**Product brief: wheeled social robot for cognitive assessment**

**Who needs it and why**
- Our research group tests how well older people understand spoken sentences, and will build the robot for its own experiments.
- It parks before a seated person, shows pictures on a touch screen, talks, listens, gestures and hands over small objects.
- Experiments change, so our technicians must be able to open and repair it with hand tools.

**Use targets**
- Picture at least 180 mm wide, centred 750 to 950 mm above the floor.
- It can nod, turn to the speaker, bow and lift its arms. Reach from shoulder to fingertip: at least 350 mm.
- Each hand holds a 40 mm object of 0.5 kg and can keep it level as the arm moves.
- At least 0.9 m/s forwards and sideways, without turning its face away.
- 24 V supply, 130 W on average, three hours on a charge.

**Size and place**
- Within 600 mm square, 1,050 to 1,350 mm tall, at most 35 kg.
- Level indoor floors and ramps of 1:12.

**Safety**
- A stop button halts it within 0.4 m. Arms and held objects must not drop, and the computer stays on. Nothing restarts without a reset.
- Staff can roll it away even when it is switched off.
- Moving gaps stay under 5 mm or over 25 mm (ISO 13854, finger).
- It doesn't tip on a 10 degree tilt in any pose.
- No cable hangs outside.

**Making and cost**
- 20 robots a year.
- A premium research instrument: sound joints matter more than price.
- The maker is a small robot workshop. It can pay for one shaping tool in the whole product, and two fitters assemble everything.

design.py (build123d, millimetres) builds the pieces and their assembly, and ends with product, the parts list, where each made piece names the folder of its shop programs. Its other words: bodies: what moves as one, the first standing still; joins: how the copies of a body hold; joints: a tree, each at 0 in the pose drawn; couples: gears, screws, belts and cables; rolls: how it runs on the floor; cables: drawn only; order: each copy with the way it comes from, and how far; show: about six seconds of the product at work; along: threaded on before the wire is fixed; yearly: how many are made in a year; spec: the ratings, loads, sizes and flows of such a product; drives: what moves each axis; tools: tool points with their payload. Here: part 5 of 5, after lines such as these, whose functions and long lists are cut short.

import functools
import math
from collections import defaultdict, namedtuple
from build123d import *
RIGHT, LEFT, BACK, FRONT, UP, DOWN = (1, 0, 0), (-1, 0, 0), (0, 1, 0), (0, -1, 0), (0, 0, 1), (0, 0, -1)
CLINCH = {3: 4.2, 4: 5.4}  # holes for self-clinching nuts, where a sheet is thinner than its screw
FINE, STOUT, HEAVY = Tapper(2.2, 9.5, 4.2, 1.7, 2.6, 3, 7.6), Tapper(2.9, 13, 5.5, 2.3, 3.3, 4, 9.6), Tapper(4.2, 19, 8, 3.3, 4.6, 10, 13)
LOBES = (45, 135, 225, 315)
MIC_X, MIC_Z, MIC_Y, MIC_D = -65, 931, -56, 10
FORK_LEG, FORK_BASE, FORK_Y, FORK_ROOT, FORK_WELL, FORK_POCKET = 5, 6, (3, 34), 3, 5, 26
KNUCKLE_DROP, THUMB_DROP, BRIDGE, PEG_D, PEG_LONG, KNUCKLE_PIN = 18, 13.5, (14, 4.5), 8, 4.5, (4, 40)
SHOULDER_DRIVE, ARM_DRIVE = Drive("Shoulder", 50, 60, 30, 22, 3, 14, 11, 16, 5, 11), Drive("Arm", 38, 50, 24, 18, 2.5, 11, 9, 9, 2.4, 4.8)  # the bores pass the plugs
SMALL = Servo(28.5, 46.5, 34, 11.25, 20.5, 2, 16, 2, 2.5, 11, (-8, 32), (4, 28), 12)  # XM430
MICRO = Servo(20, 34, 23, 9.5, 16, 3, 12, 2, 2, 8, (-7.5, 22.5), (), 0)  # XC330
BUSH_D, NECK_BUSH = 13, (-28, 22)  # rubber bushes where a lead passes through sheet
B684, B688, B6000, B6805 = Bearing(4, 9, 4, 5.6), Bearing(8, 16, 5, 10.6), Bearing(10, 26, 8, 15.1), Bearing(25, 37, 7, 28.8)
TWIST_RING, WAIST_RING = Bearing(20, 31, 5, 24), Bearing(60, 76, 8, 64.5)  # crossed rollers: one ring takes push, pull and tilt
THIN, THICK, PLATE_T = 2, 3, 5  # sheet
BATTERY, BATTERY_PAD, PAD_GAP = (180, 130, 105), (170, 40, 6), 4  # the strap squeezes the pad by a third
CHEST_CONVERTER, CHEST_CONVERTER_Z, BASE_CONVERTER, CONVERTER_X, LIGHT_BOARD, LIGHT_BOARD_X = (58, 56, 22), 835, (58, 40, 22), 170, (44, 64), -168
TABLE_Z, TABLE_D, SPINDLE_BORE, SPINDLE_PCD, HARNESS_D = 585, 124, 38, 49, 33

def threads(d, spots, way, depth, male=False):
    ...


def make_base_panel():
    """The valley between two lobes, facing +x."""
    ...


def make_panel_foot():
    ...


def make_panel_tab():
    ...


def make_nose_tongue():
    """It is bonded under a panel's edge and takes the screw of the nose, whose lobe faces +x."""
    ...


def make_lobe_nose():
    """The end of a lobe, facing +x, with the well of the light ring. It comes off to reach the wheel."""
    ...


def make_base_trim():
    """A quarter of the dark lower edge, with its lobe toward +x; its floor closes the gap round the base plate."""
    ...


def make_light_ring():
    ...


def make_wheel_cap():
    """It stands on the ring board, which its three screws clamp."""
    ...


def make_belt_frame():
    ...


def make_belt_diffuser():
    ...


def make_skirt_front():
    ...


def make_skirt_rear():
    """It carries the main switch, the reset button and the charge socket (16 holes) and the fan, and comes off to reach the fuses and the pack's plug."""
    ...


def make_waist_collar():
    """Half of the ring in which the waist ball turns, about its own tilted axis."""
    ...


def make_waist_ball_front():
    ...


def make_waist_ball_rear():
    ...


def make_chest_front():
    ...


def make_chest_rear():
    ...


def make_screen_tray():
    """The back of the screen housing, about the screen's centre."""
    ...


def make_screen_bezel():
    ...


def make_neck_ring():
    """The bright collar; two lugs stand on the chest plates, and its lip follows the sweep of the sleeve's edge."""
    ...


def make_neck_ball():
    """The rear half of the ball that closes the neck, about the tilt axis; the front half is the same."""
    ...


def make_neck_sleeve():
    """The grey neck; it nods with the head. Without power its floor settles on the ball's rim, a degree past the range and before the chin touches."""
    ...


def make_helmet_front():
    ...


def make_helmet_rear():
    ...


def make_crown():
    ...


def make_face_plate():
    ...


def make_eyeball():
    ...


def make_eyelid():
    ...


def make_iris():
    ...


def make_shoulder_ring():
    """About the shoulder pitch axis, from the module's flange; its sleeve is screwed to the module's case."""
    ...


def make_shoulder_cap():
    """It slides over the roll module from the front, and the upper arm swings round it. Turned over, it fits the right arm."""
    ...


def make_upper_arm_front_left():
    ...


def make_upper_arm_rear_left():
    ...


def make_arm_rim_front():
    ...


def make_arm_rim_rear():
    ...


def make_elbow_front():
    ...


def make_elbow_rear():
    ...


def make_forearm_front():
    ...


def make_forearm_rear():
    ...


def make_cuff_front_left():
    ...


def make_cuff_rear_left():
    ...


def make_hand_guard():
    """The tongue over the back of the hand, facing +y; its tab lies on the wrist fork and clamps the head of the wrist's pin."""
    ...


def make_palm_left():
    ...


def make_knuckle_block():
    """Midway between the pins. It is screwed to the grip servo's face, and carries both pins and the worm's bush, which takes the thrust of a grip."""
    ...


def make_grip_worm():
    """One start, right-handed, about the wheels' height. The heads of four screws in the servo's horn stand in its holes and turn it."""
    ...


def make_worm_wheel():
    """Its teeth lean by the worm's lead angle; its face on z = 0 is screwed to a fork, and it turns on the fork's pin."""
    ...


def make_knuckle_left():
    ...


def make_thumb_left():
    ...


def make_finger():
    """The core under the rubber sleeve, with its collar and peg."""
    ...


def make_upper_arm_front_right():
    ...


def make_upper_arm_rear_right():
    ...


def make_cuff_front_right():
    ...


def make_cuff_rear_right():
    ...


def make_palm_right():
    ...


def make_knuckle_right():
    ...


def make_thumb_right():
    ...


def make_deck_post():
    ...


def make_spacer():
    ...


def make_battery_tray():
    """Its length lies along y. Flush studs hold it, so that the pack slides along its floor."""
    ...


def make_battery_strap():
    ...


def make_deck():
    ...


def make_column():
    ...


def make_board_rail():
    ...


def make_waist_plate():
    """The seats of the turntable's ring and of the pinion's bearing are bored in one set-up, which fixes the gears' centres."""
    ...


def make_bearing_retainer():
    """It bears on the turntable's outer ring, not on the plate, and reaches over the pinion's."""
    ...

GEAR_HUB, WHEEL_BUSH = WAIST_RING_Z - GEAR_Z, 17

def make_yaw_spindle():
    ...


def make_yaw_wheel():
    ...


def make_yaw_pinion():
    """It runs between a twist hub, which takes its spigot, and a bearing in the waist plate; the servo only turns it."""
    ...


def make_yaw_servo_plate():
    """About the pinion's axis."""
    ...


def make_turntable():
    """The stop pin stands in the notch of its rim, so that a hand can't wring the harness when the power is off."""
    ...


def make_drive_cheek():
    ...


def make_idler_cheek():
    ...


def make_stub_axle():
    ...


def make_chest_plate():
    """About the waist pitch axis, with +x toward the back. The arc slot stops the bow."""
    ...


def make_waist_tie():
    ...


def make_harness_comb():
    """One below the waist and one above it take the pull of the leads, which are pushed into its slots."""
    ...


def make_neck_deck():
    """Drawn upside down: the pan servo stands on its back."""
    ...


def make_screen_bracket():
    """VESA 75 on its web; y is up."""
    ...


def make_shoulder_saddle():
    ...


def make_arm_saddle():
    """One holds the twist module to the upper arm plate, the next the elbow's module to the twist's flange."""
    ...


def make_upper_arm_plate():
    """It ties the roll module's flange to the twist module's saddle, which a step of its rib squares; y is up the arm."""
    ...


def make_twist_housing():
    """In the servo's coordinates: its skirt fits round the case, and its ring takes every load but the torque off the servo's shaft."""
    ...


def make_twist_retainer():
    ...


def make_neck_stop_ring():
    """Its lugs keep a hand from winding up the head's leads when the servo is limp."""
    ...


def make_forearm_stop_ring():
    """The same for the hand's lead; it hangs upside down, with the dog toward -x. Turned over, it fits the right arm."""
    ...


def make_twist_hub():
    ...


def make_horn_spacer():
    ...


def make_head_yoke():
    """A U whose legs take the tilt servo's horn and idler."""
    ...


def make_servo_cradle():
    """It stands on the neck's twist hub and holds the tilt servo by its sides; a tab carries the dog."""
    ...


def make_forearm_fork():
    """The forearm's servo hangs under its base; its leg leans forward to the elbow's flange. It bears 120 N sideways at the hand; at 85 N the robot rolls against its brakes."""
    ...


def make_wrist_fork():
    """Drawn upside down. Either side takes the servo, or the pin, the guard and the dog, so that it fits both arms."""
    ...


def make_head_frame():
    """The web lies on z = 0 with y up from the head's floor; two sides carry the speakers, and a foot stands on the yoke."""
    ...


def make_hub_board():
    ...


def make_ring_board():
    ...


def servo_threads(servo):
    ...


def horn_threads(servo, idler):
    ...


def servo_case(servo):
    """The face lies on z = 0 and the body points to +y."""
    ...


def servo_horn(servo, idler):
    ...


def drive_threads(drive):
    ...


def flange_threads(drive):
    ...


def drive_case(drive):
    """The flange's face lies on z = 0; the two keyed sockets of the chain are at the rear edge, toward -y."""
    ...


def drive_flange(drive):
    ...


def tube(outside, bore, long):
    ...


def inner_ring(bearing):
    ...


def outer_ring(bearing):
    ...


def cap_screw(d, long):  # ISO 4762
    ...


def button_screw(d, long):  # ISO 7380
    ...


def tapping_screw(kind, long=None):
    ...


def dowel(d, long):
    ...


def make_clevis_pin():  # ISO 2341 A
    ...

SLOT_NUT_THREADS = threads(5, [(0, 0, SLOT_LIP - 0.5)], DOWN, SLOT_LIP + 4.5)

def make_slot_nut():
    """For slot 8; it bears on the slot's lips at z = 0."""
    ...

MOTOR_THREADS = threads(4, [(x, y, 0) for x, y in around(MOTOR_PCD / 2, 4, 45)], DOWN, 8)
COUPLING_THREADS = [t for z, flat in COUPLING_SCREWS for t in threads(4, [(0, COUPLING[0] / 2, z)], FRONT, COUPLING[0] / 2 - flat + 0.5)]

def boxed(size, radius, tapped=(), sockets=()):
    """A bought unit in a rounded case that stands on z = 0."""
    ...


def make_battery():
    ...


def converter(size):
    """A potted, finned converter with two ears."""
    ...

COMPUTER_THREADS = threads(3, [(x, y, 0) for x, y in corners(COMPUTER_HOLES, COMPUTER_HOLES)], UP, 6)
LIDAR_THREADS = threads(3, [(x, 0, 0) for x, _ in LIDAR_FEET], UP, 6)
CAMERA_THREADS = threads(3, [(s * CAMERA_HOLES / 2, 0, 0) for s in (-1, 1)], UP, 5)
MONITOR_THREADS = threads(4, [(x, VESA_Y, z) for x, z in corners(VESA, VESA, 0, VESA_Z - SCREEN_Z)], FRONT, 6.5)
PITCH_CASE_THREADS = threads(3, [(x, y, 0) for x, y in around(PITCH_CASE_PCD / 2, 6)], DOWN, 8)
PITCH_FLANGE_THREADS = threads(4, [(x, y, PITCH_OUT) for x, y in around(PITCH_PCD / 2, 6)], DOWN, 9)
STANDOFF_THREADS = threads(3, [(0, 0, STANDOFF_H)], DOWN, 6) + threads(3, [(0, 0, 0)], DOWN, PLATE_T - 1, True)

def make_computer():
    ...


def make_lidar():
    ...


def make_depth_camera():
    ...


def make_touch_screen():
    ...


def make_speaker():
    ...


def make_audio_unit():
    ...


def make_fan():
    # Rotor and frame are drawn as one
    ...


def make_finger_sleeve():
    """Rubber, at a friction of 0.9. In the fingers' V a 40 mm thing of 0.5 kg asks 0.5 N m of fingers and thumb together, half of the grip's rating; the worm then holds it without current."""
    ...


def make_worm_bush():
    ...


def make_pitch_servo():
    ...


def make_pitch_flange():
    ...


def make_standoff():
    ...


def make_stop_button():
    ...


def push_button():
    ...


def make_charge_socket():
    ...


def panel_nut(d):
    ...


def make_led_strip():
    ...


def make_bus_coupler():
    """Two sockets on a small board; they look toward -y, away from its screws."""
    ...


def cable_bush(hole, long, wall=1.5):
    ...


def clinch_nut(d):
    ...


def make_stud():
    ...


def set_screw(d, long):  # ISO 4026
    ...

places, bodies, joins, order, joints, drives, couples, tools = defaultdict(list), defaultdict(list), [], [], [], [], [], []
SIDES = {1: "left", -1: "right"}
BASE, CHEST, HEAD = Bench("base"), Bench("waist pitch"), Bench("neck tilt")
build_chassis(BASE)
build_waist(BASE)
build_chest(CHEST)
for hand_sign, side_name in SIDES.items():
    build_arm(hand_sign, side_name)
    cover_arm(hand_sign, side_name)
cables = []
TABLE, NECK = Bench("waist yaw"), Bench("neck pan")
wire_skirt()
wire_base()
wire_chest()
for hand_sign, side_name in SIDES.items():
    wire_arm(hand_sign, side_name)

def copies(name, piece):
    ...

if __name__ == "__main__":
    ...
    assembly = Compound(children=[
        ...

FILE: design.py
        *copies("Converter 19 V", converter(BASE_CONVERTER)),  # Converter 19 V
        *copies("Spacer", make_spacer()),  # Spacer
        *copies("Battery tray", make_battery_tray()),  # Battery tray
        *copies("Battery", make_battery()),  # Battery
        *copies("Battery pad", boxed(BATTERY_PAD, 1)),  # Battery pad
        *copies("Battery strap", make_battery_strap()),  # Battery strap
        *copies("Deck post", make_deck_post()),  # Deck post
        *copies("Deck", make_deck()),  # Deck
        *copies("Converter 12 V", converter(CHEST_CONVERTER)),  # Converter 12 V
        *copies("Computer", make_computer()),  # Computer
        *copies("Lidar", make_lidar()),  # Lidar
        *copies("Column", make_column()),  # Column
        *copies("Board rail", make_board_rail()),  # Board rail
        *copies("Base panel", make_base_panel()),  # Base panel
        *copies("Panel foot", make_panel_foot()),  # Panel foot
        *copies("Panel tab", make_panel_tab()),  # Panel tab
        *copies("Nose tongue", make_nose_tongue()),  # Nose tongue
        *copies("Lobe nose", make_lobe_nose()),  # Lobe nose
        *copies("Ring board", make_ring_board()),  # Ring board
        *copies("Light ring", make_light_ring()),  # Light ring
        *copies("Wheel cap", make_wheel_cap()),  # Wheel cap
        *copies("Base trim", make_base_trim()),  # Base trim
        *copies("Belt frame", make_belt_frame()),  # Belt frame
        *copies("LED strip", make_led_strip()),  # LED strip
        *copies("Belt diffuser", make_belt_diffuser()),  # Belt diffuser
        *copies("Waist plate", make_waist_plate()),  # Waist plate
        *copies("Waist crossed roller outer ring", outer_ring(WAIST_RING)),  # Waist crossed roller outer ring
        *copies("Waist crossed roller inner ring", inner_ring(WAIST_RING)),  # Waist crossed roller inner ring
        *copies("Bearing 688 outer ring", outer_ring(B688)),  # Bearing 688 outer ring
        *copies("Bearing 688 inner ring", inner_ring(B688)),  # Bearing 688 inner ring
        *copies("Bearing retainer", make_bearing_retainer()),  # Bearing retainer
        *copies("Yaw spindle", make_yaw_spindle()),  # Yaw spindle
        *copies("Yaw wheel", make_yaw_wheel()),  # Yaw wheel
        *copies("Wheel cable bush", cable_bush(HARNESS_D, WHEEL_BUSH)),  # Wheel cable bush
        *copies("Yaw servo plate", make_yaw_servo_plate()),  # Yaw servo plate
        *copies("Small servo", servo_case(SMALL)),  # Small servo
        *copies("Small servo horn", servo_horn(SMALL, False)),  # Small servo horn
        *copies("Yaw pinion", make_yaw_pinion()),  # Yaw pinion
        *copies("Harness comb", make_harness_comb()),  # Harness comb
        *copies("Drive cheek", make_drive_cheek()),  # Drive cheek
        *copies("Waist pitch servo", make_pitch_servo()),  # Waist pitch servo
        *copies("Waist pitch flange", make_pitch_flange()),  # Waist pitch flange
        *copies("Idler cheek", make_idler_cheek()),  # Idler cheek
        *copies("Bearing 6805 outer ring", outer_ring(B6805)),  # Bearing 6805 outer ring
        *copies("Bearing 6805 inner ring", inner_ring(B6805)),  # Bearing 6805 inner ring
        *copies("Turntable", make_turntable()),  # Turntable
        *copies("Table cable bush", cable_bush(SPINDLE_BORE, PLATE_T)),  # Table cable bush
        *copies("Chest plate", make_chest_plate()),  # Chest plate
        *copies("Shoulder drive", drive_case(SHOULDER_DRIVE)),  # Shoulder drive
        *copies("Shoulder drive flange", drive_flange(SHOULDER_DRIVE)),  # Shoulder drive flange
        *copies("Shoulder saddle", make_shoulder_saddle()),  # Shoulder saddle
        *copies("Shoulder ring", make_shoulder_ring()),  # Shoulder ring
        *copies("Shoulder cap", make_shoulder_cap()),  # Shoulder cap
        *copies("Hub board", make_hub_board()),  # Hub board
        *copies("Audio unit", make_audio_unit()),  # Audio unit
        *copies("Stub axle", make_stub_axle()),  # Stub axle
        *copies("Waist tie", make_waist_tie()),  # Waist tie
        *copies("Neck deck", make_neck_deck()),  # Neck deck
        *copies("Cable bush", cable_bush(BUSH_D, THICK)),  # Cable bush
        *copies("Fork cable bush", cable_bush(BUSH_D, FORK_BASE)),  # Fork cable bush
        *copies("Shoulder cable bush", cable_bush(SHOULDER_DRIVE.pilot, THICK)),  # Shoulder cable bush
        *copies("Arm cable bush", cable_bush(ARM_DRIVE.pilot, THIN, 1)),  # Arm cable bush
        *copies("Bus coupler", make_bus_coupler()),  # Bus coupler
        *copies("Twist housing", make_twist_housing()),  # Twist housing
        *copies("Twist crossed roller outer ring", outer_ring(TWIST_RING)),  # Twist crossed roller outer ring
        *copies("Twist crossed roller inner ring", inner_ring(TWIST_RING)),  # Twist crossed roller inner ring
        *copies("Twist retainer", make_twist_retainer()),  # Twist retainer
        *copies("Neck stop ring", make_neck_stop_ring()),  # Neck stop ring
        *copies("Forearm stop ring", make_forearm_stop_ring()),  # Forearm stop ring
        *copies("Twist hub", make_twist_hub()),  # Twist hub
        *copies("Servo cradle", make_servo_cradle()),  # Servo cradle
        *copies("Small servo horn with idler", servo_horn(SMALL, True)),  # Small servo horn with idler
        *copies("Head yoke", make_head_yoke()),  # Head yoke
        *copies("Screen bracket", make_screen_bracket()),  # Screen bracket
        *copies("Neck ring", make_neck_ring()),  # Neck ring
        *copies("Neck ball", make_neck_ball()),  # Neck ball
        *copies("Forearm fork", make_forearm_fork()),  # Forearm fork
        *copies("Wrist fork", make_wrist_fork()),  # Wrist fork
        *copies("Palm left", make_palm_left()),  # Palm left
        *copies("Bearing 684 outer ring", outer_ring(B684)),  # Bearing 684 outer ring
        *copies("Bearing 684 inner ring", inner_ring(B684)),  # Bearing 684 inner ring
        *copies("Micro servo", servo_case(MICRO)),  # Micro servo
        *copies("Micro servo horn", servo_horn(MICRO, False)),  # Micro servo horn
        *copies("Grip worm", make_grip_worm()),  # Grip worm
        *copies("Knuckle block", make_knuckle_block()),  # Knuckle block
        *copies("Worm bush", make_worm_bush()),  # Worm bush
        *copies("Worm wheel", make_worm_wheel()),  # Worm wheel
        *copies("Knuckle left", make_knuckle_left()),  # Knuckle left
        *copies("Thumb left", make_thumb_left()),  # Thumb left
        *copies("Finger", make_finger()),  # Finger
        *copies("Finger sleeve", make_finger_sleeve()),  # Finger sleeve
        *copies("Hand guard", make_hand_guard()),  # Hand guard
        *copies("Elbow front", make_elbow_front()),  # Elbow front
        *copies("Elbow rear", make_elbow_rear()),  # Elbow rear
        *copies("Horn spacer", make_horn_spacer()),  # Horn spacer
        *copies("Arm saddle", make_arm_saddle()),  # Arm saddle
        *copies("Upper arm plate", make_upper_arm_plate()),  # Upper arm plate
        *copies("Arm drive", drive_case(ARM_DRIVE)),  # Arm drive
        *copies("Arm drive flange", drive_flange(ARM_DRIVE)),  # Arm drive flange
        *copies("Upper arm rear left", make_upper_arm_rear_left()),  # Upper arm rear left
        *copies("Upper arm front left", make_upper_arm_front_left()),  # Upper arm front left
        *copies("Arm rim front", make_arm_rim_front()),  # Arm rim front
        *copies("Arm rim rear", make_arm_rim_rear()),  # Arm rim rear
        *copies("Forearm rear", make_forearm_rear()),  # Forearm rear
        *copies("Forearm front", make_forearm_front()),  # Forearm front
        *copies("Cuff rear left", make_cuff_rear_left()),  # Cuff rear left
        *copies("Cuff front left", make_cuff_front_left()),  # Cuff front left
        *copies("Palm right", make_palm_right()),  # Palm right
        *copies("Knuckle right", make_knuckle_right()),  # Knuckle right
        *copies("Thumb right", make_thumb_right()),  # Thumb right
        *copies("Upper arm rear right", make_upper_arm_rear_right()),  # Upper arm rear right
        *copies("Upper arm front right", make_upper_arm_front_right()),  # Upper arm front right
        *copies("Cuff rear right", make_cuff_rear_right()),  # Cuff rear right
        *copies("Cuff front right", make_cuff_front_right()),  # Cuff front right
        *copies("Waist ball front", make_waist_ball_front()),  # Waist ball front
        *copies("Waist ball rear", make_waist_ball_rear()),  # Waist ball rear
        *copies("Skirt front", make_skirt_front()),  # Skirt front
        *copies("Skirt rear", make_skirt_rear()),  # Skirt rear
        *copies("Main switch", push_button()),  # Main switch
        *copies("Reset button", push_button()),  # Reset button
        *copies("Stop button", make_stop_button()),  # Stop button
        *copies("Brake release button", push_button()),  # Brake release button
        *copies("Charge socket", make_charge_socket()),  # Charge socket
        *copies("Fan", make_fan()),  # Fan
        *copies("Waist collar", make_waist_collar()),  # Waist collar
        *copies("Chest front", make_chest_front()),  # Chest front
        *copies("Microphone", tube(MIC_D + 0.8, 2, 8)),  # Microphone
        *copies("Screen tray", make_screen_tray()),  # Screen tray
        *copies("Touch screen", make_touch_screen()),  # Touch screen
        *copies("Screen bezel", make_screen_bezel()),  # Screen bezel
        *copies("Chest rear", make_chest_rear()),  # Chest rear
        *copies("Head frame", make_head_frame()),  # Head frame
        *copies("Neck sleeve", make_neck_sleeve()),  # Neck sleeve
        *copies("Depth camera", make_depth_camera()),  # Depth camera
        *copies("Speaker", make_speaker()),  # Speaker
        *copies("Helmet front", make_helmet_front()),  # Helmet front
        *copies("Face plate", make_face_plate()),  # Face plate
        *copies("Eyeball", make_eyeball()),  # Eyeball
        *copies("Iris", make_iris()),  # Iris
        *copies("Eyelid", make_eyelid()),  # Eyelid
        *copies("Crown", make_crown()),  # Crown
        *copies("Helmet rear", make_helmet_rear()),  # Helmet rear
        *copies("Button screw M2.5x5", button_screw(2.5, 5)),  # Button screw M2.5x5
        *copies("Button screw M2.5x6", button_screw(2.5, 6)),  # Button screw M2.5x6
        *copies("Button screw M2.5x8", button_screw(2.5, 8)),  # Button screw M2.5x8
        *copies("Button screw M3x5", button_screw(3, 5)),  # Button screw M3x5
        *copies("Button screw M3x6", button_screw(3, 6)),  # Button screw M3x6
        *copies("Button screw M3x8", button_screw(3, 8)),  # Button screw M3x8
        *copies("Button screw M3x10", button_screw(3, 10)),  # Button screw M3x10
        *copies("Cap screw M2x4", cap_screw(2, 4)),  # Cap screw M2x4
        *copies("Cap screw M2x6", cap_screw(2, 6)),  # Cap screw M2x6
        *copies("Cap screw M2x8", cap_screw(2, 8)),  # Cap screw M2x8
        *copies("Cap screw M2x10", cap_screw(2, 10)),  # Cap screw M2x10
        *copies("Cap screw M2x16", cap_screw(2, 16)),  # Cap screw M2x16
        *copies("Cap screw M2x20", cap_screw(2, 20)),  # Cap screw M2x20
        *copies("Cap screw M3x10", cap_screw(3, 10)),  # Cap screw M3x10
        *copies("Cap screw M3x12", cap_screw(3, 12)),  # Cap screw M3x12
        *copies("Cap screw M3x16", cap_screw(3, 16)),  # Cap screw M3x16
        *copies("Cap screw M4x6", cap_screw(4, 6)),  # Cap screw M4x6
        *copies("Cap screw M4x8", cap_screw(4, 8)),  # Cap screw M4x8
        *copies("Cap screw M4x10", cap_screw(4, 10)),  # Cap screw M4x10
        *copies("Cap screw M4x12", cap_screw(4, 12)),  # Cap screw M4x12
        *copies("Cap screw M4x20", cap_screw(4, 20)),  # Cap screw M4x20
        *copies("Cap screw M4x30", cap_screw(4, 30)),  # Cap screw M4x30
        *copies("Cap screw M4x40", cap_screw(4, 40)),  # Cap screw M4x40
        *copies("Cap screw M5x12", cap_screw(5, 12)),  # Cap screw M5x12
        *copies("Cap screw M5x16", cap_screw(5, 16)),  # Cap screw M5x16
        *copies("Cap screw M8x25", cap_screw(8, 25)),  # Cap screw M8x25
        *copies("Clevis pin", make_clevis_pin()),  # Clevis pin
        *copies("Clinch nut M3", clinch_nut(3)),  # Clinch nut M3
        *copies("Clinch nut M4", clinch_nut(4)),  # Clinch nut M4
        *copies("Dowel 4x40", dowel(*KNUCKLE_PIN)),  # Dowel 4x40
        *copies("Dowel 6x16", dowel(6, 16)),  # Dowel 6x16
        *copies("Dowel 6x26", dowel(6, 26)),  # Dowel 6x26
        *copies("Panel nut M16", panel_nut(16)),  # Panel nut M16
        *copies("Panel nut M22", panel_nut(22)),  # Panel nut M22
        *copies("Set screw M4x5", set_screw(4, 5)),  # Set screw M4x5
        *copies("Slot nut M5", make_slot_nut()),  # Slot nut M5
        *copies("Standoff M3x8", make_standoff()),  # Standoff M3x8
        *copies("Stud M4x12", make_stud()),  # Stud M4x12
        *copies("Tapping screw 2.2x9.5", tapping_screw(FINE)),  # Tapping screw 2.2x9.5
        *copies("Tapping screw 2.9x13", tapping_screw(STOUT)),  # Tapping screw 2.9x13
        *copies("Tapping screw 4.2x19", tapping_screw(HEAVY)),  # Tapping screw 4.2x19
        *copies("Tapping screw 4.2x25", tapping_screw(HEAVY, 25)),  # Tapping screw 4.2x25
        *copies("Wheel washer", tube(12, 4.3, 1)),  # Wheel washer
    ])


WHITE, STEEL_GREY, DARK, ANODISED, BLACK = "#ece9e4 paint", "#6b6a66 paint", "#20242e paint", "aluminium", "black plastic"
MADE = {  # material, finish: pieces
    ("ABS", WHITE): ["Base panel"],
    ("PA12", WHITE): ["Lobe nose", "Skirt front", "Skirt rear", "Chest front", "Chest rear", "Screen tray", "Screen bezel", "Crown", "Face plate", "Elbow front", "Elbow rear", "Forearm front",
                      "Forearm rear", "Shoulder cap", "Hand guard", *(f"{name} {side}" for side in SIDES.values() for name in ("Upper arm front", "Upper arm rear", "Cuff front", "Cuff rear"))],
    ("PA12", "white plastic"): ["Panel foot", "Panel tab", "Nose tongue", "Harness comb", "Eyeball", "Knuckle block", *(f"{name} {side}" for side in SIDES.values() for name in ("Palm", "Knuckle", "Thumb"))],
    ("PA12", STEEL_GREY): ["Helmet front", "Helmet rear", "Shoulder ring", "Neck ball", "Waist collar", "Waist ball front", "Waist ball rear", "Arm rim front", "Arm rim rear"],
    ("PA12", "#a3a29e paint"): ["Neck sleeve", "Neck ring", "Eyelid", "Wheel cap"],
    ("PA12", DARK): ["Base trim", "Belt frame"],
    ("PA12", BLACK): ["Finger"],
    ("PA12", "#12a4ff plastic"): ["Belt diffuser"],
    ("acrylic", "#e8f6ff plastic"): ["Light ring"],
    ("acrylic", "#3a48a0 plastic"): ["Iris"],
    ("aluminium 6061-T6", ANODISED): ["Base plate", "Deck", "Deck post", "Spacer", "Wheel block", "Bearing spacer", "Bearing sleeve", "Waist plate", "Yaw spindle", "Turntable", "Drive cheek", "Idler cheek", "Stub axle", "Chest plate", "Waist tie",
                                      "Twist housing", "Shoulder saddle", "Twist hub", "Arm saddle", "Horn spacer", "Upper arm plate", "Board rail", "Forearm fork"],
    ("aluminium 5052-H32", ANODISED): ["Motor bracket", "Battery tray", "Battery strap", "Bearing cap", "Bearing retainer", "Yaw servo plate", "Neck deck", "Screen bracket", "Head yoke",
                                       "Servo cradle", "Wrist fork", "Head frame"],
    ("aluminium 6063-T6", ANODISED): ["Column"],
    ("steel C45", "blackened steel"): ["Wheel shaft", "Yaw wheel", "Yaw pinion", "Grip worm"],
    ("stainless steel 304", "stainless steel"): ["Twist retainer", "Neck stop ring", "Forearm stop ring"],
    ("phosphor bronze", "bronze"): ["Worm wheel"],
    ("FR4", "green plastic"): ["Power board", "Drive board", "Hub board", "Light board", "Ring board"],
}


def unit(name, grams, finish=BLACK, tapped=None, material=None):
    return {"bought": name, "grams": grams, "finish": finish, **({"threads": tapped} if tapped else {}), **({"material": material} if material else {})}


def servo_units(size, servo, name, case_grams, horn_grams):
    return {f"{size} servo": unit(name, case_grams, BLACK, servo_threads(servo)), f"{size} servo horn": unit(name, horn_grams, "steel", horn_threads(servo, False)),
            f"{size} servo horn with idler": unit(name, horn_grams + 3, "steel", horn_threads(servo, True))}


def module_units(drive, amps, case_grams, flange_grams):
    name = (f"servo actuator {drive.d} x {drive.long}, a joint module: brushless motor 24 V {amps} A, strain wave gear 100:1, {drive.rated} N m continuous, RS-485, "
            "with driver, absolute encoder, crossed roller output bearing, power-off brake and hollow shaft")
    return {f"{drive.name} drive": unit(name, case_grams, "black paint", drive_threads(drive)), f"{drive.name} drive flange": unit(name, flange_grams, "steel", flange_threads(drive))}


GEARMOTOR = "geared DC motor 42 mm, 24 V 60 W, planetary 30:1, 110 rpm, with incremental encoder and power-off brake 0.05 N m, 24 V 3 W"
PITCH_DRIVE = "geared servo actuator Dynamixel YM070, 24 V, RS-485, 99:1, with absolute encoder and power-off brake"
BOUGHT = {
    **module_units(SHOULDER_DRIVE, 2.1, 330, 50), **module_units(ARM_DRIVE, 1.2, 175, 25),
    **servo_units("Small", SMALL, "bus servo Dynamixel XM430-W350-T, 12 V, TTL bus, 353:1, absolute encoder", 76, 6),
    **servo_units("Micro", MICRO, "bus servo Dynamixel XC330-T288-T, 12 V, TTL bus, 288:1, absolute encoder", 21, 1),
    "Gearmotor": unit(GEARMOTOR, 760, "steel", MOTOR_THREADS), "Gearmotor shaft": unit(GEARMOTOR, 12, "steel"),
    "Waist pitch servo": unit(PITCH_DRIVE, 860, BLACK, PITCH_CASE_THREADS), "Waist pitch flange": unit(PITCH_DRIVE, 120, "steel", PITCH_FLANGE_THREADS),
    **{f"Twist crossed roller {ring} ring": unit("crossed roller bearing 20 x 31 x 5, preloaded", grams, "steel", material="bearing steel 100Cr6") for ring, grams in (("inner", 5), ("outer", 10))},
    **{f"Waist crossed roller {ring} ring": unit("crossed roller bearing 60 x 76 x 8, preloaded", grams, "steel", material="bearing steel 100Cr6") for ring, grams in (("inner", 30), ("outer", 60))},
    **{f"Bearing {number} {ring} ring": {"bought": f"BEARING {number}"} for number in (684, 688, 6000, 6805) for ring in ("inner", "outer")},
    "Omni wheel": unit("double-row omni wheel 125 mm with rubber rollers, 10 mm keyed bore", 480, "dark grey paint", material="aluminium 6061-T6"),
    "Coupling": unit("jaw coupling 20 x 30, bores 8 and 10", 22, ANODISED, COUPLING_THREADS),
    "Shaft spacer": unit("spacer ring 10 x 14 x 2", 1, "steel"), "Key": unit("parallel key DIN 6885 A 3 x 3 x 20", 1.4, "steel", material="steel C45"), "Wheel washer": unit("washer ISO 7093 M4", 0.8, "steel"),
    "Battery": unit("lithium iron phosphate pack 24 V 20 Ah with protection board, charge gauge on a serial line, fuse and thermistor", 4400, "#2c5aa0 plastic"),
    "Converter 12 V": unit("DC converter 24 V to 12 V 10 A", 130, ANODISED), "Converter 19 V": unit("DC converter 24 V to 19 V 5 A", 90, ANODISED),
    "Computer": unit("mini PC 19 V 45 W with fan and Wi-Fi", 600, "dark grey plastic", COMPUTER_THREADS),
    "Lidar": unit("scanning laser rangefinder, 240 degrees, 5.6 m, USB 5 V 2.5 W", 160, BLACK, LIDAR_THREADS),
    "Depth camera": unit("RGB-D camera 90 x 25 x 25, USB 3, 5 V 3 W", 75, BLACK, CAMERA_THREADS),
    "Touch screen": unit("touch monitor module 9.6 inch, USB-C 5 V 6 W, VESA 75", 560, "#7fa8f5 plastic", MONITOR_THREADS),
    "Speaker": unit("enclosed speaker 4 ohm 3 W", 24), "Audio unit": unit("USB audio interface with echo cancelling and 2 x 3 W amplifier, 5 V", 55),
    "Microphone": unit("electret microphone in a rubber boot", 2, "black rubber", material="silicone"),
    **{name: unit(f"cable bush for a {hole} mm hole, {long} long", grams, "black rubber", material="rubber")
       for name, hole, long, grams in (("Cable bush", BUSH_D, THICK, 0.3), ("Wheel cable bush", HARNESS_D, WHEEL_BUSH, 3), ("Table cable bush", SPINDLE_BORE, PLATE_T, 1.5),
                                       ("Shoulder cable bush", SHOULDER_DRIVE.pilot, THICK, 0.3), ("Arm cable bush", ARM_DRIVE.pilot, THIN, 0.2), ("Fork cable bush", BUSH_D, FORK_BASE, 0.5))},
    "Clevis pin": unit("clevis pin ISO 2341 A 4 x 8", 1, "steel", material="free-cutting steel 11SMnPb30"), "Slot nut M5": unit("sliding T-slot nut M5 for slot 8", 9, "zinc steel", SLOT_NUT_THREADS),
    "Worm bush": unit("flanged plain bush 4 x 5.5 x 4 of bearing polymer", 0.2, "dark grey plastic", material="acetal (POM)"),
    "Bus coupler": unit("coupler for a servo bus lead: two keyed EH3 sockets, 3 A", 3, "white plastic"),
    "Stud M4x12": {"bought": "STUD M4x12"},
    "Finger sleeve": unit("round rubber end cap 15 x 50, wall 1", 3, "black rubber", material="rubber"),
    "Battery pad": unit("self-adhesive cellular rubber foam strip 40 x 6", 6, "black rubber", material="foam"),
    **{f"Clinch nut M{d}": {"bought": f"CLINCH M{d}"} for d in CLINCH},
    "Fan": unit("fan 60 mm 5 V 1 W", 35), "LED strip": unit("blue LED strip 5 V 1 W, self-adhesive", 3, "white plastic"),
    "Stop button": unit("latching emergency stop button 22 mm with two break contacts, 24 V 3 A", 45, "#c0281e plastic", threads(22, [(0, 0, 0)], DOWN, 14, True)),
    "Main switch": unit("momentary push button 16 mm, 24 V 3 A", 18, "steel", threads(16, [(0, 0, 0)], DOWN, 14, True)),
    "Reset button": unit("momentary push button 16 mm, 24 V 3 A", 18, "#2c5aa0 plastic", threads(16, [(0, 0, 0)], DOWN, 14, True)),
    "Brake release button": unit("momentary push button 16 mm, 24 V 3 A", 18, "#e0b020 plastic", threads(16, [(0, 0, 0)], DOWN, 14, True)),
    "Charge socket": unit("charge socket 16 mm, 29 V 5 A, with a break contact", 16, "steel", threads(16, [(0, 0, 0)], DOWN, 14, True)),
    **{f"Panel nut M{d}": unit(f"panel nut M{d} x 1", 4, "steel", threads(d, [(0, 0, 3)], DOWN, 3)) for d in (16, 22)},
    "Standoff M3x8": unit("hexagon standoff M3 x 8, male and female", 1.5, "brass", STANDOFF_THREADS, "brass C360"),
}
STANDARD = {"Cap screw": "ISO4762", "Button screw": "ISO7380", "Set screw": "ISO4026", "Tapping screw": "TAPPING", "Dowel": "ISO2338"}
PIECES = {name: {"folder": name.lower().replace(" ", "_"), "material": material, "finish": finish} for (material, finish), names in MADE.items() for name in names}
PIECES |= {name: BOUGHT.get(name) or {"bought": f"{STANDARD[name.rpartition(' ')[0]]} {name.split()[-1]}"} for name in places if name not in PIECES}

product = {
    "name": "Cognitive assessment social robot",
    "yearly": 20,
    "pieces": PIECES,
    "bodies": dict(bodies),
    "joins": joins,  # glue: epoxy on nylon, ABS and acrylic, cyanoacrylate on rubber; strips and pad stick by their backing. Screws in metal get a medium thread-locker
    "joints": joints,
    "couples": couples,
    # The waist yaw is rated at the joint, after the 3:1 gears at an efficiency of 0.9; a grip after its greased 18:1 worm at 0.3, and it finds its zero by closing
    "drives": drives,
    "tools": tools,
    "cables": cables,
    # The wheels stand at 45 degrees to the way ahead and slip sideways on their rollers; the base also moves sideways and turns on the spot
    "rolls": {"along": list(FRONT), "wheels": [[f"wheel {k}", f"Omni wheel-{k}"] for k in range(1, len(LOBES) + 1)]},
    "order": order,
    "show": [
        {"move": {"roll": 250}, "seconds": 1.2},
        {"move": {"neck pan": 25, "waist yaw": 15, "right shoulder pitch": 70, "right shoulder roll": 30, "right elbow": 85, "right grip": -16}, "seconds": 1.3},
        {"move": {"right arm twist": 35, "right forearm twist": 70, "right wrist pitch": 25, "neck pan": -15}, "seconds": 0.8},
        {"move": {"right arm twist": -20, "right wrist pitch": -20, "waist yaw": 0, "neck pan": 0}, "seconds": 0.8},
        {"move": {"right shoulder pitch": 0, "right shoulder roll": 0, "right elbow": 0, "right arm twist": 0, "right forearm twist": 0, "right wrist pitch": 0, "right grip": 0,
                  "left shoulder pitch": 35, "left shoulder roll": 20, "left arm twist": -30, "left elbow": 75, "left forearm twist": 80, "left wrist pitch": 20, "left grip": 14, "neck tilt": 18, "waist pitch": 8}, "seconds": 1.6},
        {"move": {"left shoulder pitch": 0, "left shoulder roll": 0, "left arm twist": 0, "left elbow": 0, "left forearm twist": 0, "left wrist pitch": 0, "left grip": 0, "neck tilt": 0, "waist pitch": 0}, "seconds": 1.5},
    ],
    "spec": {"size": [528, 528, 1200], "grams": 30000, "volts": 24, "watts": 130, "run_hours": 3},
}
